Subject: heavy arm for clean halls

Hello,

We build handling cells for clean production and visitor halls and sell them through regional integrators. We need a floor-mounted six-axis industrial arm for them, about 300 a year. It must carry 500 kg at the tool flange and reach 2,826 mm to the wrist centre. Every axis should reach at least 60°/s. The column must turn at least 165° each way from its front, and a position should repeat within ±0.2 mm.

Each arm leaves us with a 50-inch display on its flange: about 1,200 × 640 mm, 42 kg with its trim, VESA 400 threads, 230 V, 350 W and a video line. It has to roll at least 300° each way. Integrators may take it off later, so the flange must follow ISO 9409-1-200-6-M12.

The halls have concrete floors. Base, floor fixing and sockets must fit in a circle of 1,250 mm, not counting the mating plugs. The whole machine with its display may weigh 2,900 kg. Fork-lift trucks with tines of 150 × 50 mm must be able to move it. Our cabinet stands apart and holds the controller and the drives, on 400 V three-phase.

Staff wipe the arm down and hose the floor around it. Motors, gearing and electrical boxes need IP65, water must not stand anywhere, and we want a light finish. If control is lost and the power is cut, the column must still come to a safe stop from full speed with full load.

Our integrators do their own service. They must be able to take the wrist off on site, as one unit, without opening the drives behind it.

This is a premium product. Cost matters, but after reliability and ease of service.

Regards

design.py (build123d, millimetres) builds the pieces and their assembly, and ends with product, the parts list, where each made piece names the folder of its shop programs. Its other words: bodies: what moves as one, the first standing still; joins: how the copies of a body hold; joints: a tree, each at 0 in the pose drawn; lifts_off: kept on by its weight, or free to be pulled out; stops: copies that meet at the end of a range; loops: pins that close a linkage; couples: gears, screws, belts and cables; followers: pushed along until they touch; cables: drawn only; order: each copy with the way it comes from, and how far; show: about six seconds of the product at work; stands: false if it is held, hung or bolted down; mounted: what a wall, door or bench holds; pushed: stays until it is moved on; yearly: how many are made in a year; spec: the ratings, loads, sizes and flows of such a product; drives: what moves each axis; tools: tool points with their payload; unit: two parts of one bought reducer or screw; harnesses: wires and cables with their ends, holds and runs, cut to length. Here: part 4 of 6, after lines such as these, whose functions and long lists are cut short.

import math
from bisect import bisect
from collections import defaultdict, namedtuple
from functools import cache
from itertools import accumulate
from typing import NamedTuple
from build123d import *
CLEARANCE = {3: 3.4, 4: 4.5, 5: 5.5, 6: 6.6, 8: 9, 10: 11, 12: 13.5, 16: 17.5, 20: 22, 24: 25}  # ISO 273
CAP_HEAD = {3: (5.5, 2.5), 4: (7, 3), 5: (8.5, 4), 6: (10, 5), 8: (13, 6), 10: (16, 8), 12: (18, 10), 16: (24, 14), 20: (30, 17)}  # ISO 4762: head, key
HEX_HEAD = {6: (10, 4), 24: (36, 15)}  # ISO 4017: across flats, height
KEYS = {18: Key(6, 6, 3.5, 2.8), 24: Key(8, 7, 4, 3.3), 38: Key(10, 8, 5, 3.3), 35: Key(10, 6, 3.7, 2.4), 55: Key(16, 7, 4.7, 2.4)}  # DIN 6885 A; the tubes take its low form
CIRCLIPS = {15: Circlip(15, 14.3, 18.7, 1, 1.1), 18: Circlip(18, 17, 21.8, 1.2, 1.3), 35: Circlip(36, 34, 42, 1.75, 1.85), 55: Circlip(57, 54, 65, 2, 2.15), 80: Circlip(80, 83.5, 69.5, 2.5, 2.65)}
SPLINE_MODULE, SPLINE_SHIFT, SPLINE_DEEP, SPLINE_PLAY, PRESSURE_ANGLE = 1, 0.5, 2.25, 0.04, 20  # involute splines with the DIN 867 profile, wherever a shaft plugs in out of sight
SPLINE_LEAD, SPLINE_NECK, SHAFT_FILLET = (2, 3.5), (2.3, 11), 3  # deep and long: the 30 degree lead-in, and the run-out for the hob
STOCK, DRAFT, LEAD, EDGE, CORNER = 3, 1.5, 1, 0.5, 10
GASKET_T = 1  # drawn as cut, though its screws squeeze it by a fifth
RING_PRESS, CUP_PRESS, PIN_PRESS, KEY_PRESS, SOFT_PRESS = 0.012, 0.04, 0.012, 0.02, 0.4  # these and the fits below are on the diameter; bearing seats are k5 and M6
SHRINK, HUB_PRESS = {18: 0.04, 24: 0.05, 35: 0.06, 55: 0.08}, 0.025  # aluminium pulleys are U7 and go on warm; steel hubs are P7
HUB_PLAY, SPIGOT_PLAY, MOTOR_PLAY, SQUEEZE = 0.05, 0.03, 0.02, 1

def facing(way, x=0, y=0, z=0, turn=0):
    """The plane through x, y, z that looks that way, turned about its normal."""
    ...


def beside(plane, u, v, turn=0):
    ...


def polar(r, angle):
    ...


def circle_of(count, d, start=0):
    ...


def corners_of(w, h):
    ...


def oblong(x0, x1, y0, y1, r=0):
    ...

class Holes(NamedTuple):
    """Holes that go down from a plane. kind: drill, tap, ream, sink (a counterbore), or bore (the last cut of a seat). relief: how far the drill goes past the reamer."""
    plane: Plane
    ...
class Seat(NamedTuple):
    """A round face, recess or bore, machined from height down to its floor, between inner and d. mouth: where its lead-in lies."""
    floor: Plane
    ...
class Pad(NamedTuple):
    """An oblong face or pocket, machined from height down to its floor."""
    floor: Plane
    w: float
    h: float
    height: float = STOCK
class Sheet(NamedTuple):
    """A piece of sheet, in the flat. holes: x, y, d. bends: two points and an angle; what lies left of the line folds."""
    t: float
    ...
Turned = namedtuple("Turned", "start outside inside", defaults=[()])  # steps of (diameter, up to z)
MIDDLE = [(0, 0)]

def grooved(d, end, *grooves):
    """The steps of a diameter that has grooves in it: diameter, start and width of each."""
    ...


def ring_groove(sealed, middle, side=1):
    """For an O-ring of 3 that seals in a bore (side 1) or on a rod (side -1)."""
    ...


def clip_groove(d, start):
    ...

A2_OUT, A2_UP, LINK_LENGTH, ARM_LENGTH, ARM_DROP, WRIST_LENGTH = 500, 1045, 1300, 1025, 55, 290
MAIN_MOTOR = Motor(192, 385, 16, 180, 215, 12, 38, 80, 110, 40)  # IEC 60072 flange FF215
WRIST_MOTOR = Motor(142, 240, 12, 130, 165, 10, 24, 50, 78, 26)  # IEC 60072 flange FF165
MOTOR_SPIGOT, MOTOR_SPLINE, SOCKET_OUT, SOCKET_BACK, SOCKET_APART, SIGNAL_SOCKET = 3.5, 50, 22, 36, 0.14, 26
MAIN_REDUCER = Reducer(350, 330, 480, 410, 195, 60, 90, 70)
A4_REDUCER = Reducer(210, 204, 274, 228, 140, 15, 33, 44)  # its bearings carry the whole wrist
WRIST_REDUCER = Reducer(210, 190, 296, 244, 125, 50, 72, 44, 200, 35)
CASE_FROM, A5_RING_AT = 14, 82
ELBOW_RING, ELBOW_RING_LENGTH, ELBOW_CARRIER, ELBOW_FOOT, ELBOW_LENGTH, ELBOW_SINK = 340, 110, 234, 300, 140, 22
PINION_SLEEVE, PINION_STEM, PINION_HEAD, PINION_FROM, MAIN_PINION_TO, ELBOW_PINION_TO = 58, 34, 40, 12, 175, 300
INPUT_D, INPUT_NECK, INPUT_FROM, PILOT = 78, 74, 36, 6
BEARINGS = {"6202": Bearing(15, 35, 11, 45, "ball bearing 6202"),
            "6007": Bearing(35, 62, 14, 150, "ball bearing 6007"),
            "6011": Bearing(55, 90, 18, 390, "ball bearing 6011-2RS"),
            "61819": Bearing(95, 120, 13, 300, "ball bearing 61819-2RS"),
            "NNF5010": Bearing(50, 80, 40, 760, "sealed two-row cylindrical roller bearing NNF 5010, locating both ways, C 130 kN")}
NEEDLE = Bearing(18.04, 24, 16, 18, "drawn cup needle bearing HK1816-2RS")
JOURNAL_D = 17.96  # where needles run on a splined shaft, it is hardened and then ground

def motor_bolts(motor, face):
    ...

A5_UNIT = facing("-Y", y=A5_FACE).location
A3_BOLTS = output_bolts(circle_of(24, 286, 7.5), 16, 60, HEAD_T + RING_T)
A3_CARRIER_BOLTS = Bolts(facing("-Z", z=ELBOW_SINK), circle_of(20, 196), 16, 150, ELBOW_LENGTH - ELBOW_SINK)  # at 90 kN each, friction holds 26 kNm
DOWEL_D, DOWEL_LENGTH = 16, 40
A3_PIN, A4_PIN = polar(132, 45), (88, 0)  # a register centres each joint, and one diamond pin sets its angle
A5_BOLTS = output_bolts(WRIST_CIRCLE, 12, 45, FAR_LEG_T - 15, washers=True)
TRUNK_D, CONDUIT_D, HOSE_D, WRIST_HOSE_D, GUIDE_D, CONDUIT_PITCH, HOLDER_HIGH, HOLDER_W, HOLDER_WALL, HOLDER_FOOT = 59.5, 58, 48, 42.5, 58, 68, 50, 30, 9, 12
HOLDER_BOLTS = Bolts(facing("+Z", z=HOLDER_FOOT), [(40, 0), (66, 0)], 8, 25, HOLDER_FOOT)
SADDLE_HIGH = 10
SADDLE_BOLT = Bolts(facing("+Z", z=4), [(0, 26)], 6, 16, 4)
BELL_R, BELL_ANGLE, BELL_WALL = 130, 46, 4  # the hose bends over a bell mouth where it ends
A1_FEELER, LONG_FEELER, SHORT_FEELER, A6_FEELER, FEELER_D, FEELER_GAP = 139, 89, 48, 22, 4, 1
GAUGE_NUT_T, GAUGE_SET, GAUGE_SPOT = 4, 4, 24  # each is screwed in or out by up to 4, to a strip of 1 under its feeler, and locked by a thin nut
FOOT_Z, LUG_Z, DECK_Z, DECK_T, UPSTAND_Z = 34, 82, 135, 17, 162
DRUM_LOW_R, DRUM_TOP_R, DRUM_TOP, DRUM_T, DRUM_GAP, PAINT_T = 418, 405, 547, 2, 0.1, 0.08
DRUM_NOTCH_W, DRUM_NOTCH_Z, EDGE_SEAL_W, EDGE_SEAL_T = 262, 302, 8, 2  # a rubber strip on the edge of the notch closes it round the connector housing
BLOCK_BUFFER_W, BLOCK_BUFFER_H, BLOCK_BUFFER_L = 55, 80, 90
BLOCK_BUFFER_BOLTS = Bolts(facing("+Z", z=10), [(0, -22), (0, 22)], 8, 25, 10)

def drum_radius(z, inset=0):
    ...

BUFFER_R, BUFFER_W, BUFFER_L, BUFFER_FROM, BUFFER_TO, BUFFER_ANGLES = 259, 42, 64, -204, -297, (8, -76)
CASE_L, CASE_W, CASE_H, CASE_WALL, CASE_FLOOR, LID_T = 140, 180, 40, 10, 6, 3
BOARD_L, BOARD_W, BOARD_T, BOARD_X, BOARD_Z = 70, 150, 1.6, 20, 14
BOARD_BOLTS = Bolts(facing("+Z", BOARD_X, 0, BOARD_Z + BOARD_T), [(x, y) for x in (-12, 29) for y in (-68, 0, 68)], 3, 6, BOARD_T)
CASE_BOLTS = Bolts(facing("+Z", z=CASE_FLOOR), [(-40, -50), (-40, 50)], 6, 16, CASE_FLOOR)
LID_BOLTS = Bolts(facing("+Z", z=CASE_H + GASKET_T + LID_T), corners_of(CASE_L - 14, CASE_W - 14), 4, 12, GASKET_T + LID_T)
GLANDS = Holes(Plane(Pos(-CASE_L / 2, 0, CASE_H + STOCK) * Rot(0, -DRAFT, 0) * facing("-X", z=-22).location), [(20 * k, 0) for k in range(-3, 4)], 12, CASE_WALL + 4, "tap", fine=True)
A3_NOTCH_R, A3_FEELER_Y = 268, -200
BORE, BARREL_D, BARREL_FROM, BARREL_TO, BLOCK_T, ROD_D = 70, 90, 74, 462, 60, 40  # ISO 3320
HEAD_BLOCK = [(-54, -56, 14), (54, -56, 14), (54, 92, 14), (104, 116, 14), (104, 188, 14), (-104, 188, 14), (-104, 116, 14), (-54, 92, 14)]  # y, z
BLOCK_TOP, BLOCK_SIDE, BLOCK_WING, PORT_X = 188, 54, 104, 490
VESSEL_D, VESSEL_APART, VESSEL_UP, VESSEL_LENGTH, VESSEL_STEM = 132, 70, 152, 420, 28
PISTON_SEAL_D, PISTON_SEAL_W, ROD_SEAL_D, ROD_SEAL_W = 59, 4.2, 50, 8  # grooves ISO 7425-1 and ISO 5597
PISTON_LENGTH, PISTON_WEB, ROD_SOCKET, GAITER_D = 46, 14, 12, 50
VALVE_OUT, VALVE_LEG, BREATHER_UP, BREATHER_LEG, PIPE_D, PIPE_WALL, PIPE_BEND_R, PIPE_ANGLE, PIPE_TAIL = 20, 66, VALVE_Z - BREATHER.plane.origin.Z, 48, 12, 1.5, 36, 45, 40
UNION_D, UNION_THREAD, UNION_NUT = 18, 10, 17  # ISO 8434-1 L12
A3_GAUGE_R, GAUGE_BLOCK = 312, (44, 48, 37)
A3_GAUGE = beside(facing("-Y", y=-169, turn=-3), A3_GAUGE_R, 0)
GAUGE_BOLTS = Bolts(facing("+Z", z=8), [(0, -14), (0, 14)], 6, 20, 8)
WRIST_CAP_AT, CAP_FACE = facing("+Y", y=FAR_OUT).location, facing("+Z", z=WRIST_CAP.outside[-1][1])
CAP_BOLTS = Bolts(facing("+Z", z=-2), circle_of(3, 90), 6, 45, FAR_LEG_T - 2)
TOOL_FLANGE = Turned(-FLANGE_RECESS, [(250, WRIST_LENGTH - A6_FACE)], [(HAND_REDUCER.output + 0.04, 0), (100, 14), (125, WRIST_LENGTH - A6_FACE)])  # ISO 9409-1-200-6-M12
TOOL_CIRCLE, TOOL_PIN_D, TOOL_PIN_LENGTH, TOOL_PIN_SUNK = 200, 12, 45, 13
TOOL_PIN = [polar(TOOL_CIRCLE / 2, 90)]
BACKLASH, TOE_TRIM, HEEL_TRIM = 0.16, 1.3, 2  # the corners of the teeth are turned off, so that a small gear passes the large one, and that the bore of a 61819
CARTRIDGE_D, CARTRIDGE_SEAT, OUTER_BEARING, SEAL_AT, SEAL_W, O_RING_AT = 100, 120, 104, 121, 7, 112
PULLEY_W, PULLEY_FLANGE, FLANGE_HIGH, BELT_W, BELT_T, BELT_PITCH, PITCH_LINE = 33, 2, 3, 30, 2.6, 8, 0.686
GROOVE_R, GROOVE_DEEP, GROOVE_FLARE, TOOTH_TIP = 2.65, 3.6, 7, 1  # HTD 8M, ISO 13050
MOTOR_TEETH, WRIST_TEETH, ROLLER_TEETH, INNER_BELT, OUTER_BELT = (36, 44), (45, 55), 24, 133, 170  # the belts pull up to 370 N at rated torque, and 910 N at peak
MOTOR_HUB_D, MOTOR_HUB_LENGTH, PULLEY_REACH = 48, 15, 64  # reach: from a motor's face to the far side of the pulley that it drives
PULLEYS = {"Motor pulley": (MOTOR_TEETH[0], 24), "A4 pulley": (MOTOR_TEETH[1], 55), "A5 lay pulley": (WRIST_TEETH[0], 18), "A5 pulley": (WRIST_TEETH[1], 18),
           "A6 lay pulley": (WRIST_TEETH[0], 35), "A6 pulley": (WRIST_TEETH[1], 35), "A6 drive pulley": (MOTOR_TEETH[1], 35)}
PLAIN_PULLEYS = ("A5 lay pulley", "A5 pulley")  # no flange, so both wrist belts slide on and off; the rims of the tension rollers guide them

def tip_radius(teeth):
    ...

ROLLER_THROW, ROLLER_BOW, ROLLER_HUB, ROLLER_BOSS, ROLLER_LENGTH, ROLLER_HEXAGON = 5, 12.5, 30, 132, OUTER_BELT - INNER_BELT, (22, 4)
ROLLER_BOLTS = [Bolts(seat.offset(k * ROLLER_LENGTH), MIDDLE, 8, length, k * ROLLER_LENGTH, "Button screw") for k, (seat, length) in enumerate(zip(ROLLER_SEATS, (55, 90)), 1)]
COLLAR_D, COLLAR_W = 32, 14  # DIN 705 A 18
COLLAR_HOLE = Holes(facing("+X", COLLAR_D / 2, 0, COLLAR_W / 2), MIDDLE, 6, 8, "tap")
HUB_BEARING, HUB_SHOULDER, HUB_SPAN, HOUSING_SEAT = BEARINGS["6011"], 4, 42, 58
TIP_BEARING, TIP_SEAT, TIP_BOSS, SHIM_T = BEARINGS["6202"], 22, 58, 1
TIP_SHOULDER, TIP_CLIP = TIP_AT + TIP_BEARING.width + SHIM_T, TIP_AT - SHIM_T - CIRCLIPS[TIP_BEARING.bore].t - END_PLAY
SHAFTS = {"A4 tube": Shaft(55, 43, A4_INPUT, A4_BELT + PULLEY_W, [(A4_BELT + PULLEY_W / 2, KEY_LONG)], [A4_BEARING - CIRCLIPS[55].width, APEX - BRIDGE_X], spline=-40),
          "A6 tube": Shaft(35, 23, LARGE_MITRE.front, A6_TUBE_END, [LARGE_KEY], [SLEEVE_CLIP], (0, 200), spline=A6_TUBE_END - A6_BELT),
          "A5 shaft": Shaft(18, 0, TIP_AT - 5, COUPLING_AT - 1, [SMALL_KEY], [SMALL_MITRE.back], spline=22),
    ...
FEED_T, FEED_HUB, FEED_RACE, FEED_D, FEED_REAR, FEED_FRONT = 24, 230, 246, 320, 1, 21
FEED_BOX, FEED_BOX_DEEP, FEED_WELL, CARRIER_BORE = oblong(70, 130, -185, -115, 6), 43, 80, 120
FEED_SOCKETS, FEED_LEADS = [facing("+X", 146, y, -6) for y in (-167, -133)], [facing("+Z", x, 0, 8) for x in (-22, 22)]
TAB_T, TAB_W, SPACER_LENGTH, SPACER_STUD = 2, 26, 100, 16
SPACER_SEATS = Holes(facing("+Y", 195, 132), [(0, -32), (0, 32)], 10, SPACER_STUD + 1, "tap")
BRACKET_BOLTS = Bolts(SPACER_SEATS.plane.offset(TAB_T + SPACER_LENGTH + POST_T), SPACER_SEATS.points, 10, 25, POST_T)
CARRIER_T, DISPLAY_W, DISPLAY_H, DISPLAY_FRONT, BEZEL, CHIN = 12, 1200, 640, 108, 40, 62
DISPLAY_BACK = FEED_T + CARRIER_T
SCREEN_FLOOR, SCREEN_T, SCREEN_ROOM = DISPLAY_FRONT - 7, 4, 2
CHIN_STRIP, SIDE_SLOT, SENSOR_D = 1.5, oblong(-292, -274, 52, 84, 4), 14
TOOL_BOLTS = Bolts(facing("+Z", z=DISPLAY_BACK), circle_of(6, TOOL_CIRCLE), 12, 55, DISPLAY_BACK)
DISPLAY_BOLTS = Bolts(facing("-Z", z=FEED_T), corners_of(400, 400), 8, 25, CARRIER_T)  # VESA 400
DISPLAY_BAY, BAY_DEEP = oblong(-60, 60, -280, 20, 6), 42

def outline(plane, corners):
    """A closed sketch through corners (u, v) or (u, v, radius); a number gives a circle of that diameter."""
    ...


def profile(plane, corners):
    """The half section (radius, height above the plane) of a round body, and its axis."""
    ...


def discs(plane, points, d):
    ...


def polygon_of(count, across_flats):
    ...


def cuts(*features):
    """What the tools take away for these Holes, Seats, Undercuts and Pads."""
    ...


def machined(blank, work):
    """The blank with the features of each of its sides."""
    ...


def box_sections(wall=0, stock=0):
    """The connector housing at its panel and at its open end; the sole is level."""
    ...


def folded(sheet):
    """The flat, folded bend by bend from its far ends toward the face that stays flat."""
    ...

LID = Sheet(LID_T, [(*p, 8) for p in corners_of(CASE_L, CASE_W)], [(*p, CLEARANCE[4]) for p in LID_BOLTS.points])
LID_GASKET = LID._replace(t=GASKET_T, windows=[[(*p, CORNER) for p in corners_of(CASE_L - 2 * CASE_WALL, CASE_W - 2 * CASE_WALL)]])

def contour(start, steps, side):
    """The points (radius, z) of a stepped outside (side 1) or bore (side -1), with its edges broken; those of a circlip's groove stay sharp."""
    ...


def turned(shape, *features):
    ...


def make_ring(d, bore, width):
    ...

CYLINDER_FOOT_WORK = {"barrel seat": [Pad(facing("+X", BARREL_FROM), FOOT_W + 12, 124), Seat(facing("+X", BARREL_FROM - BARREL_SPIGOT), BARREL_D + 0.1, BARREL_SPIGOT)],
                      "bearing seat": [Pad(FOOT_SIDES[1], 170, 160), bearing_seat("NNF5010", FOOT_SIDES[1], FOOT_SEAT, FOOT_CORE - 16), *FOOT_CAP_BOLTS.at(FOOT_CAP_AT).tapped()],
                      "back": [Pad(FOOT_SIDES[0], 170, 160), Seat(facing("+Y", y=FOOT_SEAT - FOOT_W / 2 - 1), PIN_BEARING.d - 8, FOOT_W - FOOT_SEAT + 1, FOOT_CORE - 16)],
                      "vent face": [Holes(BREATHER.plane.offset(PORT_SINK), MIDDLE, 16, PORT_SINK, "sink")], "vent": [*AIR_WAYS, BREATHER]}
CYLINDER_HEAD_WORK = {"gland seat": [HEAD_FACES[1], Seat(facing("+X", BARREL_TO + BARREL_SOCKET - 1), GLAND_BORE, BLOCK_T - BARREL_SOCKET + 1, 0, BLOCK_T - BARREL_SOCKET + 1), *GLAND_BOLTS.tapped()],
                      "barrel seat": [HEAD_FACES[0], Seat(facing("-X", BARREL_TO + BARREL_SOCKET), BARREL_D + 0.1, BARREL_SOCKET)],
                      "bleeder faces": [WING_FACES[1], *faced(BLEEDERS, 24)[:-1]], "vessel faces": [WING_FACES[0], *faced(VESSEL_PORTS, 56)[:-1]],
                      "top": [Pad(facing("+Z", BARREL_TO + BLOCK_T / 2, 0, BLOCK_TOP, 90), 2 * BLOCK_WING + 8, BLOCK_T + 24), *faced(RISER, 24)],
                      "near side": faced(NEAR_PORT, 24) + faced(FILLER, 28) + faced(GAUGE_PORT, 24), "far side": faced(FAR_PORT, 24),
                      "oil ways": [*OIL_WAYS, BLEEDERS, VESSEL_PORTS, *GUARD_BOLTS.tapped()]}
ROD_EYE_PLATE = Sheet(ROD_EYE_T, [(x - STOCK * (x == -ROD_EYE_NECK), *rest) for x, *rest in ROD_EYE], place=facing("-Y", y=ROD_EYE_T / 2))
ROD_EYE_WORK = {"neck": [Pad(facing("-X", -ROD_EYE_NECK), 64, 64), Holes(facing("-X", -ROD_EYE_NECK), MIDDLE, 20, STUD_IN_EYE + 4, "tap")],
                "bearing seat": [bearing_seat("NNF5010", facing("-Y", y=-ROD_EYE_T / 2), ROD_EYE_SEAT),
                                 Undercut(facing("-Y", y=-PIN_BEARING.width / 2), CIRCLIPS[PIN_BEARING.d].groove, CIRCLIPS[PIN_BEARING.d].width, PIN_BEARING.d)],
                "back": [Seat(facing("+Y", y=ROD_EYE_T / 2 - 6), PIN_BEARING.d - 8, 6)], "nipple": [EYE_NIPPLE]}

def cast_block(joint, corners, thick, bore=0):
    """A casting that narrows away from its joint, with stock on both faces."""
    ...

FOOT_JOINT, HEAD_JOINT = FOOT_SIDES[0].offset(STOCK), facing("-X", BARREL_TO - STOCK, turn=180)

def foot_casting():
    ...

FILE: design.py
def head_casting():
    return cast_block(HEAD_JOINT, [(y, z + STOCK * (z == BLOCK_TOP), r) for y, z, r in HEAD_BLOCK], BLOCK_T)


def make_cylinder_foot():
    return machined(foot_casting(), CYLINDER_FOOT_WORK)


def make_cylinder_head():
    return machined(head_casting(), CYLINDER_HEAD_WORK)


def make_rod_eye():
    return machined(folded(ROD_EYE_PLATE), ROD_EYE_WORK)


CASE_SPOTS = [Holes(face.offset(STOCK), bolts.points, d, STOCK, "sink") for face, bolts, d in ((BOARD_BOLTS.seat.offset(-BOARD_T), BOARD_BOLTS, 9), (CASE_BOLTS.seat, CASE_BOLTS, 16))]
CONVERTER_CASE_WORK = {"rim and bosses": [Pad(facing("+Z", z=CASE_H), CASE_L + 8, CASE_W + 8), *CASE_SPOTS, *LID_BOLTS.tapped()],
                       "holes": [*CASE_BOLTS.clear(), *BOARD_BOLTS.tapped(), GLANDS]}


@cache
def converter_casting():
    rim = facing("-Z", z=CASE_H + STOCK)
    with BuildPart() as case:
        extrude(outline(rim, LID.outline), CASE_H + STOCK, taper=DRAFT)
        extrude(outline(rim, LID_GASKET.windows[0]), CASE_H + STOCK - CASE_FLOOR, taper=DRAFT, mode=Mode.SUBTRACT)
        for spots in CASE_SPOTS:
            extrude(discs(spots.plane, spots.points, spots.d - 3), CASE_FLOOR - spots.plane.origin.Z, taper=-2 * DRAFT)
    return case.part


def make_converter_case():
    return machined(converter_casting(), CONVERTER_CASE_WORK)


def make_converter_board():
    return folded(Sheet(BOARD_T, corners_of(BOARD_L, BOARD_W), [(*p, 3.2) for p in BOARD_BOLTS.points]))


DIAMOND_PIN = Turned(-DOWEL_LENGTH / 2, [(DOWEL_D + PIN_PRESS, 0), (DOWEL_D - MOTOR_PLAY, DOWEL_LENGTH / 2)])
DIAMOND = [(6.5, 0), (0, -11), (-6.5, 0), (0, 11)]


def make_diamond_pin():
    """Its shank is round; its head bears on two lands, and is relieved along x."""
    with BuildPart() as pin:
        add(turned(DIAMOND_PIN))
        with BuildPart(mode=Mode.SUBTRACT):
            extrude(outline(Plane.XY, 2 * DOWEL_D), DOWEL_LENGTH)
            extrude(outline(Plane.XY, DIAMOND[::-1]), DOWEL_LENGTH, mode=Mode.SUBTRACT)
    return pin.part


def key_outline(plane, length, width):
    return outline(plane, oblong(-width / 2, width / 2, -length / 2, length / 2, width / 2))


def keyway(bore):
    """Width of the keyway in a hub, and how far it reaches from the axis."""
    return KEYS[bore].w, bore / 2 + KEYS[bore].hub


def key_top(d):
    return d / 2 - KEYS[d].sunk + KEYS[d].h


def key_name(d, length):
    return f"Key {KEYS[d].w}x{KEYS[d].h}x{length}"


def keyed_bore(plane, bore):
    width, reach = keyway(bore)
    return [outline(plane, bore - HUB_PRESS), outline(plane, oblong(0, reach, -width / 2, width / 2))]


def spline_teeth(d):
    return round(d / SPLINE_MODULE - 2 - 2 * SPLINE_SHIFT)


def spline_flanks(d, play=0):
    """Three points of each flank, all round; a tooth lies toward x."""
    teeth, pressure = spline_teeth(d), math.radians(PRESSURE_ANGLE)
    pitch_r, thick = teeth * SPLINE_MODULE / 2, SPLINE_MODULE * (math.pi / 2 + 2 * SPLINE_SHIFT * math.tan(pressure)) + play

    def half(r):
        roll = math.acos(min(1, pitch_r * math.cos(pressure) / r))
        return math.degrees(thick / 2 / pitch_r + math.tan(pressure) - pressure - math.tan(roll) + roll)

    radii = (d / 2 + 0.2, d / 2 - SPLINE_MODULE, d / 2 - SPLINE_DEEP)
    return [[polar(r, 360 * k / teeth + side * half(r)) for r in radii[::side]] for k in range(teeth) for side in (-1, 1)]


def spline_outline(z, d, play=0):
    flanks = [[(*p, z) for p in flank] for flank in spline_flanks(d, play)]
    return Face(Wire([edge for flank, following in zip(flanks, flanks[1:] + flanks[:1]) for edge in (Edge.make_three_point_arc(*flank), Edge.make_line(flank[-1], following[0]))]))


def spline_minor(d):
    return d - 4 * SPLINE_MODULE


def splined_bore(d, low, high):
    with BuildPart() as bore:
        extrude(spline_outline(low, d, SPLINE_PLAY), high - low, dir=(0, 0, 1))
        extrude(outline(facing("+Z", z=low), spline_minor(d)), high - low)
    return bore.part


def spline_gaps(d, low, high):
    with BuildPart() as gaps:
        extrude(outline(facing("+Z", z=low), 2 * d), high - low)
        extrude(spline_outline(low, d), high - low, dir=(0, 0, 1), mode=Mode.SUBTRACT)
    return gaps.part


def spline_of(shaft):
    """Where the teeth start and end, and the points (radius, z) of their lead-in and of the floor of the neck behind them."""
    tip, inward = (shaft.end, -1) if shaft.spline > 0 else (shaft.start, 1)
    root = tip - shaft.spline + inward * SHAFT_FILLET
    return (sorted((tip, root)), [(shaft.d / 2 - SPLINE_LEAD[0], tip), (shaft.d / 2, tip + inward * SPLINE_LEAD[1])],
            [(shaft.d / 2 - SPLINE_NECK[0], z) for z in sorted((root, root + inward * SPLINE_NECK[1]))])


def needle_seats(shaft):
    """A deep one is reached through a wider hole."""
    ends = list(zip((facing("-Z", z=shaft.start), facing("+Z", z=shaft.end)), shaft.needles))
    return [Holes(end, MIDDLE, NEEDLE.d + 0.5, deep) for end, deep in ends if deep] + [Holes(end, MIDDLE, NEEDLE.d, deep + NEEDLE.width, "ream") for end, deep in ends]


def running_land(shaft):
    """Where needles or a seal's lip run on a splined shaft."""
    tube = SHAFTS["A6 tube" if shaft is SHAFTS["A5 shaft"] else "Gear sleeve"]
    return (SEAL_AT, SEAL_AT + SEAL_W) if shaft.d > NEEDLE.d else (tube.start, tube.end - tube.needles[1] + 1)


def shaft_blank(shaft):
    """What runs in ball bearings is k5."""
    journal = list(zip((shaft.d, JOURNAL_D), running_land(shaft))) * (bool(shaft.spline) and shaft.d < NEEDLE.d)
    return Turned(shaft.start, [*journal, (shaft.d + RING_PRESS * (shaft.d > NEEDLE.d), shaft.end)], [(shaft.bore, shaft.end)] if shaft.bore else ())


def shaft_necks(shaft):
    """The floors of the rounds that end in a fillet."""
    tip = [[((TIP_BEARING.bore + RING_PRESS) / 2, z) for z in (shaft.start, TIP_SHOULDER)]] * (shaft is SHAFTS["A5 shaft"])
    return [*spline_of(shaft)[2:] * bool(shaft.spline), *tip]


def shaft_grooves(shaft):
    tip = [clip_groove(TIP_BEARING.bore, TIP_CLIP)] * (shaft is SHAFTS["A5 shaft"])
    return [*tip, *(clip_groove(shaft.d, z) for z in shaft.clips)]

def make_shaft(name):
    shaft, axis = SHAFTS[name], facing("+Z", turn=180)
    key = KEYS[shaft.d]
    with BuildPart() as piece:
        revolve(*profile(axis, contour(shaft.start, shaft_blank(shaft).outside, 1) + [(shaft.bore / 2, shaft.end), (shaft.bore / 2, shaft.start)]))
        for bottom, z, width in shaft_grooves(shaft):
            revolve(*profile(axis, oblong(bottom / 2, shaft.d, z, z + width)), mode=Mode.SUBTRACT)
        for (r, low), (_, high) in shaft_necks(shaft):
            revolve(*profile(axis, oblong(r, shaft.d, low - SHAFT_FILLET, high + SHAFT_FILLET, SHAFT_FILLET)), mode=Mode.SUBTRACT)
            if low == shaft.start:
                chamfer(piece.edges().sort_by(Axis.Z)[0], EDGE / 2)
        if shaft.spline:
            (low, high), ((inner, tip), (outer, full)), _ = spline_of(shaft)
            revolve(*profile(axis, [(inner, tip), (2 * outer - inner, tip), (2 * outer - inner, 2 * full - tip)]), mode=Mode.SUBTRACT)
            add(spline_gaps(shaft.d, low, high), mode=Mode.SUBTRACT)
        for middle, length in shaft.keys:
            extrude(key_outline(facing("+X", shaft.d / 2 - key.sunk, 0, middle), length, key.w), key.h, mode=Mode.SUBTRACT)
        if shaft.needles:
            add(cuts(*needle_seats(shaft)), mode=Mode.SUBTRACT)
    return piece.part


def set_screw_at(name):
    """How far along a pulley its set screw bears on the key."""
    return -MOTOR_HUB_LENGTH / 2 if name == "Motor pulley" else PULLEY_W / 2


def pulley_holes(name):
    """For the set screw, from the hub or the bottom of a groove, and for a puller."""
    (teeth, bore), z = PULLEYS[name], set_screw_at(name)
    thread = MOTOR_HUB_D / 2 if z < 0 else tip_radius(teeth) - round(tip_radius(teeth) - keyway(bore)[1] - 10)
    return [*[Holes(facing("+X", tip_radius(teeth), 0, z), MIDDLE, 5.2, round(tip_radius(teeth) - thread))] * (z > 0), Holes(facing("+X", thread, 0, z), MIDDLE, 5, 12, "tap"),
            Holes(facing("+Z", z=PULLEY_W), circle_of(2, bore + 26, 90), 6, 14, "tap")]


def pulley_blank(name):
    """The two pulleys of a motor belt have their flanges on opposite sides."""
    teeth, bore = PULLEYS[name]
    rim, flange = 2 * tip_radius(teeth), round(2 * (tip_radius(teeth) + FLANGE_HIGH))
    if name == "A6 drive pulley":
        clip = -HUB_SHOULDER - HUB_SPAN - HUB_BEARING.width - CIRCLIPS[HUB_BEARING.bore].width
        return Turned(math.floor(clip) - 4, [*grooved(HUB_BEARING.bore + RING_PRESS, -HUB_SHOULDER, clip_groove(HUB_BEARING.bore, clip)), (62, 0), (rim, PULLEY_W - PULLEY_FLANGE), (flange, PULLEY_W)],
                      [(44, 3), (spline_minor(bore), PULLEY_W)])
    hub = [(MOTOR_HUB_D, 0)] * (name == "Motor pulley")
    return Turned(-MOTOR_HUB_LENGTH * len(hub), [*hub, *[(flange, PULLEY_FLANGE)] * (name not in PLAIN_PULLEYS), (rim, PULLEY_W)], [(bore - SHRINK[bore], PULLEY_W)])


def groove_side(teeth):
    """Of the groove toward x: the centre of its root, both ends of one flank, the centre of the tooth's rounded tip, and where that meets the rim."""
    r, along, out = tip_radius(teeth), Vector(polar(1, GROOVE_FLARE)), Vector(polar(1, GROOVE_FLARE + 90))
    root = Vector(r - GROOVE_DEEP + GROOVE_R, 0)
    start = root + out * (GROOVE_R + TOOTH_TIP)
    tip = start + along * (math.sqrt((r - TOOTH_TIP) ** 2 - start.dot(out) ** 2) - start.dot(along))
    return root, root + out * GROOVE_R, tip - out * TOOTH_TIP, tip, tip.normalized() * r


def belt_grooves(teeth, low, high):
    root, foot, head, tip, rim = groove_side(teeth)
    clear = rim + Vector(1, EDGE)
    with BuildPart() as grooves:
        with BuildSketch(Plane.XY.offset(low)):
            with BuildLine():
                TangentArc(root - Vector(GROOVE_R, 0), foot, tangent=(0, 1))
                flank = Line(foot, head)
                TangentArc(head, rim, tangent=flank % 1)
                Polyline(rim, clear, (clear.X, 0))
                mirror(about=Plane.XZ)
            groove = make_face(mode=Mode.PRIVATE)
            with PolarLocations(0, teeth):
                add(groove)
        extrude(amount=high - low, dir=(0, 0, 1))
    return grooves.part


def make_pulley(name):
    teeth, bore = PULLEYS[name]
    with BuildPart() as pulley:
        add(turned(pulley_blank(name)))
        if name == "A6 drive pulley":
            add([belt_grooves(teeth, 0, PULLEY_W - PULLEY_FLANGE), splined_bore(bore, 0, PULLEY_W)], mode=Mode.SUBTRACT)
        else:
            add(belt_grooves(teeth, 0 if name in PLAIN_PULLEYS else PULLEY_FLANGE, PULLEY_W), mode=Mode.SUBTRACT)
            extrude(keyed_bore(Plane.XY, bore)[1], PULLEY_W, both=True, mode=Mode.SUBTRACT)
            add(cuts(*pulley_holes(name)), mode=Mode.SUBTRACT)
    return pulley.part


# ---------------------------------------------------------------- bought parts

def make_screw(d, length):
    head, key = CAP_HEAD[d]
    with BuildPart() as screw:
        revolve(*profile(Plane.XY, [(0, -length), (d / 2 - 0.4, -length), (d / 2, 0.4 - length), (d / 2, 0), (head / 2, 0), (head / 2, 0.9 * d), (head / 2 - 0.1 * d, d), (0, d)]))
        extrude(outline(facing("+Z", z=d), polygon_of(6, key)), -0.55 * d, mode=Mode.SUBTRACT)
    return screw.part


def make_button_screw(d, length):
    with BuildPart() as screw:
        revolve(*profile(Plane.XY, [(0, -length), (d / 2, -length), (d / 2, 0), (0.875 * d, 0), (0.8 * d, 0.3 * d), (0.45 * d, 0.55 * d), (0, 0.55 * d)]))
        extrude(outline(facing("+Z", z=0.55 * d), polygon_of(6, d * 2 / 3)), -d / 3, mode=Mode.SUBTRACT)
    return screw.part


def make_set_screw(d, length):
    with BuildPart() as screw:
        add(turned(Turned(-length, [(d, 0)])))
        extrude(outline(Plane.XY, polygon_of(6, d / 2)), -d / 2, mode=Mode.SUBTRACT)
    return screw.part


def make_bolt(d, length):
    flats, high = HEX_HEAD[d]
    with BuildPart() as bolt:
        extrude(outline(Plane.XY, polygon_of(6, flats)), high)
        extrude(outline(Plane.XY, d), -length)
    return bolt.part


def make_pin(d, length):
    return turned(Turned(0, [(d + PIN_PRESS, length)]))


def make_key(shaft, length):
    with BuildPart() as key:
        extrude(key_outline(Plane.XY, length, KEYS[shaft].w + KEY_PRESS), KEYS[shaft].h)
    return key.part


def make_plug(d, head, length):
    with BuildPart() as plug:
        revolve(*profile(Plane.XY, [(0, -length), (d / 2, -length), (d / 2, 0), (head / 2, 0), (head / 2, 4, 1), (0, 4)]))
        extrude(outline(facing("+Z", z=4), polygon_of(6, d / 2)), -6, mode=Mode.SUBTRACT)
    return plug.part


def make_studded(corners, high, edge, stud=8):
    """A buffer, vent or nipple on a stud."""
    with BuildPart() as piece:
        extrude(outline(Plane.XY, corners), high)
        chamfer(piece.faces().sort_by(Axis.Z)[-1].edges(), edge)
        extrude(outline(Plane.XY, stud), -10)
    return piece.part


def feeler_profile(plane, length):
    return profile(plane, [(0, 0), (FEELER_D / 2, 0), (FEELER_D / 2, length - 2), (EDGE, length), (0, length)])


def make_gauge_cartridge(feeler):
    head = facing("+Z", z=GAUGE_NUT_T + GAUGE_SET)
    with BuildPart() as gauge:
        extrude(outline(head, 16), 10)
        chamfer(gauge.faces().sort_by(Axis.Z)[-1].edges(), 2)
        extrude(outline(head, 8), -head.origin.Z - 10)
        revolve(*feeler_profile(facing("-Z"), feeler))
    return gauge.part


def make_block_buffer():
    with BuildPart() as buffer:  # its steel sole is drawn as part of it
        extrude(outline(Plane.XY, [(*p, 5) for p in corners_of(BLOCK_BUFFER_W, BLOCK_BUFFER_H)]), BLOCK_BUFFER_L)
        add(cuts(*BLOCK_BUFFER_BOLTS.clear(BLOCK_BUFFER_L - BLOCK_BUFFER_BOLTS.grip)), mode=Mode.SUBTRACT)
    return buffer.part


def make_edge_seal():
    def sector(inner, outer, more):
        half, top = math.degrees((DRUM_NOTCH_W / 2 + more) / DRUM_LOW_R), DRUM_NOTCH_Z + more
        section = [(drum_radius(z) + out, z) for z, out in ((DECK_Z, inner), (DECK_Z, outer), (top, outer), (top, inner))]
        return *profile(facing("+Z", turn=180 - half), section), 2 * half

    with BuildPart() as seal:
        revolve(*sector(-EDGE_SEAL_T, DRUM_T + EDGE_SEAL_T, EDGE_SEAL_W))
        with BuildPart(mode=Mode.SUBTRACT):
            revolve(*sector(SOFT_PRESS, DRUM_T - SOFT_PRESS, 2 * EDGE_SEAL_W))
            revolve(*sector(-EDGE_SEAL_T, DRUM_T + EDGE_SEAL_T, 0), mode=Mode.SUBTRACT)
        loft(box_sections(-PAINT_T), mode=Mode.SUBTRACT)
    return seal.part


def make_gauge_block():
    *sides, high = GAUGE_BLOCK
    with BuildPart() as block:
        extrude(outline(Plane.XY, corners_of(*sides)), high)
        chamfer(block.faces().sort_by(Axis.Z)[-1].edges(), 3)
        revolve(*feeler_profile(facing("-X", z=A3_GAUGE.origin.Y - A3_FEELER_Y), A3_GAUGE_R - A3_NOTCH_R - 2 * FEELER_GAP))
        add(cuts(*GAUGE_BOLTS.clear(high - GAUGE_BOLTS.grip)), mode=Mode.SUBTRACT)
    return block.part


def make_stop_buffer():
    with BuildPart() as buffer:
        extrude(outline(Plane.XY, [(*p, CORNER) for p in corners_of(BUFFER_W + SOFT_PRESS, BUFFER_L + SOFT_PRESS)]), BUFFER_FROM - BUFFER_TO)
        fillet(buffer.edges().filter_by(Plane.XY), 3)
    return buffer.part


def make_race(name, inner):
    """The balls or rollers are drawn as a rib of the inner ring."""
    bearing = BEARINGS[name]
    parting, side = round(bearing.bore + 0.36 * (bearing.d - bearing.bore), 1), bearing.width // 3
    with BuildPart() as race:
        add(make_ring(parting, bearing.bore, bearing.width) if inner else make_ring(bearing.d, parting + 0.1, bearing.width))
        play = 0 if inner else 0.02
        revolve(*profile(Plane.XY, oblong(parting / 2 - 1, parting / 2 + 3 + play, side - play, bearing.width - side + play)), mode=Mode.ADD if inner else Mode.SUBTRACT)
    return race.part


def make_split_ring(d, bore, width, gap):
    with BuildPart() as ring:
        add(make_ring(d, bore, width))
        extrude(outline(Plane.XY, oblong(0, d, -gap / 2, gap / 2)), width, mode=Mode.SUBTRACT)
    return ring.part


def make_circlip(d):
    clip = CIRCLIPS[d]
    return make_split_ring(max(clip.groove, clip.back), min(clip.groove, clip.back), clip.t, d / 6)


def make_lip_seal(bore, d, width):
    with BuildPart() as seal:
        revolve(*profile(Plane.XY, [(bore / 2, 0), (bore / 2 + 1, 0), (bore / 2 + 1.4, width - 2), (d / 2 - 1, width - 2), (d / 2 - 1, 0), (d / 2, 0), (d / 2, width), (bore / 2 + 0.5, width), (bore / 2, 1.5)]))
    return seal.part


def make_piston_seal():
    root, crown, w = PISTON_SEAL_D / 2, (BORE + SQUEEZE) / 2, PISTON_SEAL_W - 0.2
    with BuildPart() as seal:
        revolve(*profile(Plane.XY, [(root, 1), (root + 2, 0), (crown, 1), (crown, w - 1), (root + 2, w), (root, w - 1)]))
    return seal.part


def make_rod_seal():
    """A U-ring, its lips toward the oil."""
    a, b, w = ROD_D / 2, ROD_SEAL_D / 2, ROD_SEAL_W - EDGE
    with BuildPart() as seal:
        revolve(*profile(Plane.XY, [(a - SQUEEZE / 2, 1), (a + 1, 0), ((a + b) / 2, 4), (b - 1, 0), (b + SOFT_PRESS / 2, 1), (b - EDGE, w), (a + EDGE, w)]))
    return seal.part


def make_o_ring(bore, cord):
    with BuildPart() as ring:
        Torus((bore + cord) / 2, cord / 2)
    return ring.part


def motor_rooms(motor):
    """Outside, bore, start and end of the stator, brake and resolver."""
    n = motor.length
    return {"stator": (motor.side - 16, motor.rotor + 2, 36, round(0.62 * n)), "brake": (round(0.7 * motor.side), motor.shaft + 0.2, round(0.67 * n), round(0.8 * n)),
            "resolver": (motor.shaft + 34, motor.shaft + 0.6, round(0.85 * n), round(0.93 * n))}


def motor_sockets(motor):
    """The mouths of the power socket and the resolver socket."""
    return [facing("+X", motor.side / 2 + SOCKET_OUT, side * round(SOCKET_APART * motor.side), motor.length - SOCKET_BACK) for side in (1, -1)]


@cache
def make_motor(motor):
    cap = motor.length - 2 * SOCKET_BACK
    with BuildPart() as housing:
        extrude(outline(Plane.XY, [(*p, 14) for p in corners_of(motor.side, motor.side)]), motor.flange)
        extrude(outline(Plane.XY, motor.pilot - MOTOR_PLAY), -MOTOR_SPIGOT)
        extrude(outline(Plane.XY, [(*p, 6) for p in polygon_of(8, motor.side - 6)]), cap)
        for z, length in ((motor.flange, 24), (round(0.62 * motor.length), 12), (cap, 2 * SOCKET_BACK)):
            extrude(outline(facing("+Z", z=z), [(*p, 6) for p in polygon_of(8, motor.side - 1)]), length)
        extrude(outline(facing("+Z", z=motor.length), round(0.4 * motor.side)), 6)
        for socket, d in zip(motor_sockets(motor), (motor.socket, SIGNAL_SOCKET)):
            extrude(outline(socket, d), -SOCKET_OUT - 12)
        add(cuts(*motor_bolts(motor, Plane.XY).clear()), mode=Mode.SUBTRACT)
        extrude(outline(facing("+Z", z=-MOTOR_SPIGOT), motor.shaft + 0.1), motor.length - 6, mode=Mode.SUBTRACT)
        for d, _, start, end in motor_rooms(motor).values():
            extrude(outline(facing("+Z", z=start), d), end - start, mode=Mode.SUBTRACT)
    return housing.part


@cache
def make_motor_part(motor, name):
    d, bore, start, end = motor_rooms(motor)[name]
    return turned(Turned(start, [(d, end)], [(bore, end)]))


@cache
def make_rotor(motor):
    start, end = motor_rooms(motor)["stator"][2:]
    with BuildPart() as rotor:
        add(turned(Turned(-motor.shaft_length, [(motor.shaft, start + 0.1), (motor.rotor, end - 0.1), (motor.shaft, motor.length - 12)])))
        if motor is MAIN_MOTOR:
            add(spline_gaps(motor.shaft, -motor.shaft_length, MOTOR_SPLINE + 2 - motor.shaft_length), mode=Mode.SUBTRACT)
        else:
            extrude(key_outline(facing("+X", key_top(motor.shaft), 0, -motor.shaft_length / 2 - 3), motor.shaft_length - 10, KEYS[motor.shaft].w), -KEYS[motor.shaft].h)
    return rotor.part


def make_reducer_case(reducer, bolts, *notches):
    grooves, end, stepped = [ring_groove(reducer.body, A5_RING_AT)] * (reducer is WRIST_REDUCER), reducer.length - reducer.rear_length, bool(reducer.rear)
    shape = Turned(CASE_FROM, [(reducer.body, reducer.flange_from), (reducer.flange, reducer.flange_to), *grooved(reducer.body - SPIGOT_PLAY, end, *grooves), *[(reducer.rear, reducer.length)] * stepped],
                   [(reducer.journal, end - 4), *[(INPUT_D + 0.1, reducer.length - 4)] * stepped, (INPUT_NECK + 0.1, reducer.length)])
    return turned(shape, *bolts.clear(), *notches)


def pinion_bearing(start):
    return [(PINION_STEM + 0.2, start - 0.1), (PINION_HEAD + 0.2, start + 30.1), (PINION_STEM + 0.2, start + 35)]


A5_OUTPUT_HOLES = A5_BOLTS, CAP_BOLTS.at(A5_UNIT.inverse() * WRIST_CAP_AT)


def make_reducer_output(reducer, *patterns, pins=()):
    end = reducer.length - reducer.rear_length - 4.1
    if reducer is MAIN_REDUCER:
        inside = [(reducer.hollow, 50), *pinion_bearing(55), (reducer.hollow, end)]
    else:
        inside = [(reducer.hollow, INPUT_FROM - 0.1), (INPUT_D + 0.1, end)] if reducer is A4_REDUCER else ()
    blind = [] if inside else [Seat(facing("+Z", z=INPUT_FROM - 0.1), INPUT_D + 0.1, end)] + [Seat(facing("-Z", z=PILOT + 2), reducer.hollow, PILOT + 2, 0, PILOT + 2)] * bool(reducer.hollow)
    return turned(Turned(0, [(reducer.output - SPIGOT_PLAY, CASE_FROM - 0.1), (reducer.journal - 0.1, end)], inside), *(bolts.tapped()[0] for bolts in patterns), *blind,
                  Holes(facing("-Z"), pins, DOWEL_D + 0.018, DOWEL_LENGTH / 2 + 2))


def make_reducer_input(reducer, bore):
    with BuildPart() as sleeve:
        add(turned(Turned(INPUT_FROM, [(INPUT_D, reducer.length - 4.1), (INPUT_NECK, reducer.length)])))
        add(splined_bore(bore, 0, reducer.length), mode=Mode.SUBTRACT)
    return sleeve.part


def make_elbow_case():
    return turned(Turned(0, [(ELBOW_RING - SPIGOT_PLAY, ELBOW_RING_LENGTH)], [(ELBOW_CARRIER + 0.1, ELBOW_RING_LENGTH)]), *A3_BOLTS.tapped())


def make_elbow_carrier():
    shape = Turned(4, [(ELBOW_CARRIER, ELBOW_RING_LENGTH + 0.1), (ELBOW_FOOT - SPIGOT_PLAY, ELBOW_LENGTH)], [*pinion_bearing(70), (MAIN_REDUCER.hollow, ELBOW_LENGTH)])
    return turned(shape, *A3_CARRIER_BOLTS.clear(ELBOW_SINK), Holes(facing("+Z", z=ELBOW_LENGTH), [A3_PIN], DOWEL_D + 0.018, DOWEL_LENGTH / 2 + 2))


def make_pinion(reach):
    with BuildPart() as pinion:
        add(turned(Turned(-reach, [(PINION_HEAD, 30 - reach), (PINION_STEM, -MAIN_MOTOR.shaft_length - 10), (PINION_SLEEVE, -PINION_FROM)])))
        extrude(outline(Plane.XY, MAIN_MOTOR.shaft + 1), MOTOR_SPLINE - MAIN_MOTOR.shaft_length, mode=Mode.SUBTRACT)
        add(splined_bore(MAIN_MOTOR.shaft, -MAIN_MOTOR.shaft_length, MOTOR_SPLINE - MAIN_MOTOR.shaft_length), mode=Mode.SUBTRACT)
    return pinion.part


def make_coupling():
    shaft = SHAFTS["A5 shaft"]
    with BuildPart() as coupling:
        add(turned(Turned(-shaft.spline - 1, [(40, 44)])))
        extrude(keyed_bore(Plane.XY, WRIST_MOTOR.shaft), 44, mode=Mode.SUBTRACT)
        add(splined_bore(shaft.d, -shaft.spline - 1, 0), mode=Mode.SUBTRACT)
    return coupling.part


def make_mitre_gear(gear):
    """Straight teeth on a 45 degree cone with its apex at the origin; a gap lies toward x."""
    cone, pressure = gear.module * gear.teeth / math.sqrt(2), math.radians(PRESSURE_ANGLE)
    toe = 1 - gear.face / cone

    def on_cone(part, high):
        return part * (cone + high) / math.sqrt(2), part * (cone - high) / math.sqrt(2)

    def half_gap(high):
        roll = math.acos(min(1, cone * math.cos(pressure) / (cone + high)))
        return (cone + high) * ((math.pi * gear.module / 4 + BACKLASH / 2) / cone + math.tan(roll) - roll - math.tan(pressure) + pressure)

    def gap(part):
        flank = [(on_cone(part, gear.module * k), part * half_gap(gear.module * k)) for k in (-1.25, -0.5, 0, 0.55, 1.15)]
        return Wire.make_polygon([(r, w, z) for (r, z), w in flank] + [(r, -w, z) for (r, z), w in flank[::-1]])

    heel = on_cone(1, -2.5 * gear.module)
    nose, hub = [(gear.nose / 2, gear.front), (gear.nose / 2, gear.web)] * bool(gear.nose), [(gear.hub / 2, heel[1] + 6), (gear.hub / 2, gear.back - 2)] * bool(gear.hub)
    inside, (r0, z0), (r1, z1) = (toe * cone * math.sqrt(2) - gear.web, gear.web), on_cone(toe, gear.module), on_cone(1, gear.module)
    tips = [(r0 - TOE_TRIM, z0 + TOE_TRIM), (r0 + TOE_TRIM * r0 / z0, z0 + TOE_TRIM), (r1 - HEEL_TRIM, z1 - HEEL_TRIM * z1 / r1), (r1 - HEEL_TRIM, z1 + HEEL_TRIM)]
    tooth_gap = Solid.make_loft([gap(toe - 0.03), gap(1.03)], ruled=True)
    with BuildPart() as wheel:
        revolve(*profile(facing("+Z", turn=180 / gear.teeth), [(0, gear.front), *nose, inside, *tips, heel, *hub, (gear.collar / 2, gear.back), (0, gear.back)]))
        add([tooth_gap.rotate(Axis.Z, 360 * k / gear.teeth) for k in range(gear.teeth)], mode=Mode.SUBTRACT)
        extrude(keyed_bore(Plane.XY, gear.bore), gear.back, mode=Mode.SUBTRACT)
    return wheel.part


def make_belt(centres, teeth, roller=None):
    """From a driving pulley at the origin to a driven one along x, and over a roller inside it. Its teeth are left off"""
    wheels = [(Vector(), tip_radius(teeth[0])), *([(Vector(roller), tip_radius(ROLLER_TEETH))] if roller else []), (Vector(centres, 0), tip_radius(teeth[1]))]
    with BuildPart() as belt:
        for more, mode in ((BELT_T, Mode.ADD), (0, Mode.SUBTRACT)):
            with BuildSketch():
                with BuildLine():
                    runs = []
                    for (a, r), (b, s) in zip(wheels, wheels[1:] + wheels[:1]):
                        outward = (b - a).normalized().rotate(Axis.Z, math.degrees(math.acos((r - s) / (b - a).length)))
                        runs.append(Line(a + outward * (r + more), b + outward * (s + more)))
                    for run, following in zip(runs, runs[1:] + runs[:1]):
                        TangentArc(run @ 1, following @ 0, tangent=run % 1)
                make_face()
            extrude(amount=BELT_W / 2, both=True, mode=mode)
    return belt.part


def make_tension_roller():
    rim, (flats, high) = 2 * tip_radius(ROLLER_TEETH), ROLLER_HEXAGON
    low, top, flange = 1 + PULLEY_FLANGE, ROLLER_LENGTH - 1 - PULLEY_FLANGE, round(rim + 2 * FLANGE_HIGH)
    with BuildPart() as roller:  # wheel, bearings and eccentric hub are drawn as one
        with Locations((ROLLER_THROW, 0)):
            add(turned(Turned(1, [(flange, low - EDGE), (rim, top + EDGE), (flange, ROLLER_LENGTH - 1)])))
            add(belt_grooves(ROLLER_TEETH, low - EDGE, top + EDGE), mode=Mode.SUBTRACT)
        extrude(outline(facing("+Z", ROLLER_THROW), ROLLER_HUB), ROLLER_LENGTH)
        extrude(outline(facing("+Z", z=ROLLER_LENGTH - 1), polygon_of(6, flats)), high + 1)
        add(cuts(*ROLLER_BOLTS[0]._replace(seat=facing("+Z", z=ROLLER_LENGTH)).clear(high)), mode=Mode.SUBTRACT)
    return roller.part


def make_set_collar():
    return turned(Turned(0, [(COLLAR_D, COLLAR_W)], [(SHAFTS["Cross shaft"].d + HUB_PLAY, COLLAR_W)]), COLLAR_HOLE)


def make_accumulator():
    r, stem = VESSEL_D / 2, VESSEL_STEM / 2
    with BuildPart() as vessel:
        revolve(*profile(Plane.XY, [(0, -20), (10, -20), (10, 0), (20, 0), (20, 36, 6), (r, 66, 50), (r, VESSEL_LENGTH, 48), (stem, VESSEL_LENGTH + 6), (stem, VESSEL_LENGTH + 42, 4), (0, VESSEL_LENGTH + 42)]))
        extrude(outline(Plane.XY, polygon_of(6, 46)), 20)
        revolve(*profile(Plane.XY, [(0, -20), (4, -20), (4, 44), (r - 8, 72, 40), (r - 8, VESSEL_LENGTH - 8, 42), (0, VESSEL_LENGTH - 6)]), mode=Mode.SUBTRACT)
    return vessel.part


def make_pressure_gauge():
    with BuildPart() as gauge:
        revolve(*profile(Plane.XY, [(0, -10), (5, -10), (5, 10), (28, 10, 3), (28, 34, 1), (25, 34), (25, 32), (0, 32)]))
        extrude(outline(Plane.XY, polygon_of(6, 14)), 10)
    return gauge.part


VALVE_UNION, BREATHER_UNION = facing("-X", -VALVE_LEG, 0, VALVE_OUT), facing("+X", BREATHER_LEG, 0, BREATHER_UP)


def make_filling_valve():
    with BuildPart() as valve:
        extrude(outline(Plane.XY, 10), -10)
        extrude(outline(Plane.XY, polygon_of(6, 22)), 34)
        revolve(*profile(facing("-X", z=VALVE_OUT), [(0, 0), (8, 0), (8, 18), (13, 18), (13, 40), (8, 40), (8, VALVE_LEG), (0, VALVE_LEG)]))
        extrude(outline(VALVE_UNION, UNION_D), -UNION_THREAD - 2)
    return valve.part


def make_breather():
    with BuildPart() as breather:
        extrude(outline(Plane.XY, 8), -8)
        extrude(outline(Plane.XY, polygon_of(6, 12)), 28)
        extrude(outline(facing("+X", z=BREATHER_UP), 10), BREATHER_LEG)
        extrude(outline(BREATHER_UNION, UNION_D), -UNION_THREAD - 2)
    return breather.part


def make_union_nut():
    with BuildPart() as nut:  # its cutting ring is drawn as part of it, and the pipe ends at the fitting's face
        extrude(outline(facing("+Z", z=-UNION_THREAD), polygon_of(6, 22)), UNION_NUT)
        extrude(outline(Plane.XY, UNION_D), -UNION_THREAD, mode=Mode.SUBTRACT)
        extrude(outline(Plane.XY, PIPE_D), UNION_NUT, mode=Mode.SUBTRACT)
    return nut.part


def make_gaiter():
    folds = [(46 if k % 2 else 36, 10 + 4 * k) for k in range(8)]
    spigot = (GAITER_D + SOFT_PRESS) / 2
    with BuildPart() as gaiter:
        revolve(*profile(Plane.XY, [(22, -8), (spigot, -8), (spigot, 0), (30, 0), *folds, (ROD_D / 2, 40), (ROD_D / 2, 38), *((r - 4, z - (z > 37) * 1.5) for r, z in folds[::-1]), (22, 2)]))
    return gaiter.part


def waist(bore, width, flare):
    """The way through a sliding guide, which widens in one arc toward both mouths."""
    front, rear = HOLDER_W / 2, HOLDER_W / 2 - width
    with BuildPart() as passage:
        with BuildSketch(facing("+Z", z=HOLDER_HIGH)):
            with BuildLine():
                wall = ThreePointArc((front, bore / 2 + flare), ((front + rear) / 2, bore / 2 + 0.1), (rear, bore / 2 + flare))
                Polyline(wall @ 1, (rear, 0), (front, 0), wall @ 0)
            make_face()
        revolve(axis=Axis((0, 0, HOLDER_HIGH), (1, 0, 0)))
    return passage.part


def make_holder(bore, count, wall=HOLDER_WALL, width=HOLDER_W, trumpet=0):
    """A split clamp on a foot; the conduits run along x. Where the hose slides, both mouths are rounded."""
    middles = [(CONDUIT_PITCH * (k - (count - 1) / 2), HOLDER_HIGH) for k in range(count)]
    start = facing("+X", HOLDER_W / 2)
    with BuildPart() as holder:
        extrude(discs(start, middles, bore + 2 * wall), -width)
        extrude(outline(start.offset(-2), [(-12, 2), (12, 2), (middles[-1][0] + 20, HOLDER_HIGH), (middles[0][0] - 20, HOLDER_HIGH)]), 4 - HOLDER_W)
        extrude(outline(start.offset(-4), oblong(middles[0][0] - bore / 2 - wall - 2, middles[-1][0] + bore / 2 + wall + 2, HOLDER_HIGH - 8, HOLDER_HIGH + 8)), 8 - width)
        if width > HOLDER_W:
            for ring in (start.offset(-8), start.offset(20 - width)):  # a rib and two clamping screws at each end
                extrude(discs(ring, middles, bore + 2 * wall + 3), -12)
                for side in (1, -1):
                    add(Pos(ring.origin.X - 6, side * (bore / 2 + wall - 5), HOLDER_HIGH + 34) * make_screw(8, 30))
        extrude(discs(start, middles, bore), -width, mode=Mode.SUBTRACT)
        if trumpet:
            add(waist(bore, width, trumpet), mode=Mode.SUBTRACT)
        extrude(outline(Plane.XY, oblong(-HOLDER_W / 2, 78, -14, 14, 4)), HOLDER_FOOT)
        add(cuts(*HOLDER_BOLTS.clear()), mode=Mode.SUBTRACT)
    return holder.part


def swivel_place(swivel):
    return Pos(swivel.x, swivel.y, swivel.z) * Rot(0, 0, swivel.yaw) * Rot(0, 90 - swivel.pitch, 0)


def make_swivel_holder(swivels):
    """Two split clamps on one foot, drawn as they are set and locked."""
    left, right = swivels
    with BuildPart() as holder:
        extrude(outline(facing("+X", 4), [(-12, 2), (12, 2), (right.y + 14, right.z - 26), (right.y, right.z - 14), (left.y, left.z - 14), (left.y - 14, left.z - 30)]), -18)
        extrude(outline(Plane.XY, oblong(-HOLDER_W / 2, 78, -14, 14, 4)), HOLDER_FOOT)
        for swivel in swivels:
            middle, ear = Plane(swivel_place(swivel)), swivel.bore / 2 + HOLDER_WALL + 2
            extrude(outline(middle, swivel.bore + 2 * HOLDER_WALL), HOLDER_W / 2, both=True)
            extrude(outline(middle, oblong(-8, 8, -ear, ear)), HOLDER_W / 2 - 4, both=True)
        extrude([outline(Plane(swivel_place(swivel)), swivel.bore) for swivel in swivels], HOLDER_W + 6, both=True, mode=Mode.SUBTRACT)
        add(cuts(*HOLDER_BOLTS.clear()), mode=Mode.SUBTRACT)
    return holder.part


def make_bell_holder():
    throat = (-HOLDER_W / 2, WRIST_HOSE_D / 2 + BELL_R + EDGE)
    with BuildPart() as holder:
        with BuildSketch(facing("+Z", z=HOLDER_HIGH)):
            with BuildLine():
                inner, outer = CenterArc(throat, BELL_R, -90, -BELL_ANGLE), CenterArc(throat, BELL_R - BELL_WALL, -90, -BELL_ANGLE)
                for end in (0, 1):
                    Line(inner @ end, outer @ end)
            make_face()
        revolve(axis=Axis((0, 0, HOLDER_HIGH), (1, 0, 0)))
        add(make_holder(WRIST_HOSE_D, 1))
    return holder.part


def make_tie_saddle():
    with BuildPart() as saddle:
        extrude(outline(facing("+X"), [(-12, 0), (34, 0), (34, 4), (12, 4), (12, SADDLE_HIGH), (-12, SADDLE_HIGH)]), 8, both=True)
        extrude(outline(facing("-Y"), oblong(-4, 4, 4, 7)), 14, both=True, mode=Mode.SUBTRACT)
        add(cuts(*SADDLE_BOLT.clear()), mode=Mode.SUBTRACT)
    return saddle.part


def make_round_socket(thread):
    r = thread / 2
    with BuildPart() as socket:
        revolve(*profile(Plane.XY, [(0, -16), (r, -16), (r, 0), (r + 5, 0), (r + 5, 4), (r + 1.5, 4), (r + 1.5, r + 12), (r - 1, r + 12), (r - 1, 10), (0, 10)]))
    return socket.part


def make_hexagon(flats, high, bore, stud=0, stud_length=0):
    """A lock nut, spacer or cable gland."""
    with BuildPart() as piece:
        extrude(outline(Plane.XY, polygon_of(6, flats)), high)
        if stud:
            extrude(outline(Plane.XY, stud), -stud_length)
        extrude(outline(facing("+Z", z=high), bore), -2 * bore if bore == stud else -high - stud_length, mode=Mode.SUBTRACT)
    return piece.part


def make_bracket_spacer():
    return make_hexagon(19, SPACER_LENGTH, BRACKET_BOLTS.d, SPACER_SEATS.d, SPACER_STUD)


def slip_ring_race(play=0):
    """Tracks, brushes and bearing are drawn as a rib of the rotor"""
    return profile(Plane.XY, oblong(FEED_HUB / 2 - 1, FEED_RACE / 2 + play, FEED_REAR + 5 - play, FEED_FRONT - 5 + play))


def make_slip_ring_rotor():
    shape = Turned(-PILOT, [(TOOL_FLANGE.inside[-1][0] - HUB_PLAY, 0), (FEED_HUB, FEED_T), (CARRIER_BORE - 0.6, FEED_T + PILOT)])
    with BuildPart() as rotor:
        add(turned(shape, *TOOL_BOLTS.clear(), Holes(TOOL_BOLTS.seat, TOOL_PIN, TOOL_PIN_D + 0.5, DISPLAY_BACK), Seat(facing("+Z", z=FEED_LEADS[0].origin.Z), FEED_WELL, FEED_T)))
        revolve(*slip_ring_race())
    return rotor.part


def make_slip_ring_stator():
    pad = Plane(facing("+X", WRIST_LENGTH).location.inverse() * SPACER_SEATS.plane.location)
    reach = WRIST_LENGTH + FEED_FRONT - SPACER_SEATS.plane.origin.X
    with BuildPart() as stator:
        add(turned(Turned(FEED_REAR, [(FEED_D, FEED_FRONT)], [(FEED_HUB + 0.2, FEED_FRONT)])))
        revolve(*slip_ring_race(0.1), mode=Mode.SUBTRACT)
        extrude(outline(facing("+Z", z=FEED_FRONT), FEED_BOX), -FEED_BOX_DEEP)
        extrude([outline(socket, SIGNAL_SOCKET) for socket in FEED_SOCKETS], -SOCKET_OUT)
        extrude([outline(beside(pad, *p), oblong(-TAB_W / 2, reach, -TAB_W / 2, TAB_W / 2, 6)) for p in SPACER_SEATS.points], TAB_T)
        extrude(discs(pad, SPACER_SEATS.points, CLEARANCE[SPACER_SEATS.d]), TAB_T, mode=Mode.SUBTRACT)
    return stator.part

def screen_outline(z, inset=0):
    x, y = DISPLAY_W / 2 - BEZEL - inset, DISPLAY_H / 2 - inset
    return outline(facing("+Z", z=z), oblong(-x, x, CHIN - y, y - BEZEL))


def make_display():
    top = DISPLAY_H / 2
    side = [(-top, DISPLAY_BACK, 4), (top - 76, DISPLAY_BACK, 4), (top - 40, DISPLAY_FRONT - 40), (top, DISPLAY_FRONT - 42, 3), (top, DISPLAY_FRONT, 3), (-top, DISPLAY_FRONT, 3)]
    with BuildPart() as display:
        extrude(outline(facing("+X"), side), DISPLAY_W / 2, both=True)
        extrude(outline(facing("+Z", z=DISPLAY_BACK), oblong(-130, 130, -130, 130, 20)), 16, mode=Mode.SUBTRACT)
        extrude(outline(facing("+Z", z=DISPLAY_BACK), DISPLAY_BAY), BAY_DEEP, mode=Mode.SUBTRACT)
        extrude(outline(facing("+Z", z=DISPLAY_FRONT), oblong(4 - DISPLAY_W / 2, DISPLAY_W / 2 - 4, 4 - top, CHIN - top - 8)), CHIN_STRIP)
        for side in (1, -1):
            extrude(outline(facing("+X", side * DISPLAY_W / 2), SIDE_SLOT), -side * 6, mode=Mode.SUBTRACT)
        extrude(screen_outline(SCREEN_FLOOR), DISPLAY_FRONT - SCREEN_FLOOR, mode=Mode.SUBTRACT)
        add(cuts(*DISPLAY_BOLTS.tapped()), mode=Mode.SUBTRACT)
    return display.part


def make_screen():
    with BuildPart() as screen:
        extrude(screen_outline(SCREEN_FLOOR + GASKET_T, SCREEN_ROOM), SCREEN_T)
    return screen.part


def make_screen_bed():
    with BuildPart() as bed:
        extrude(screen_outline(SCREEN_FLOOR, SCREEN_ROOM), GASKET_T)
        extrude(screen_outline(SCREEN_FLOOR, 14), GASKET_T, mode=Mode.SUBTRACT)
    return bed.part
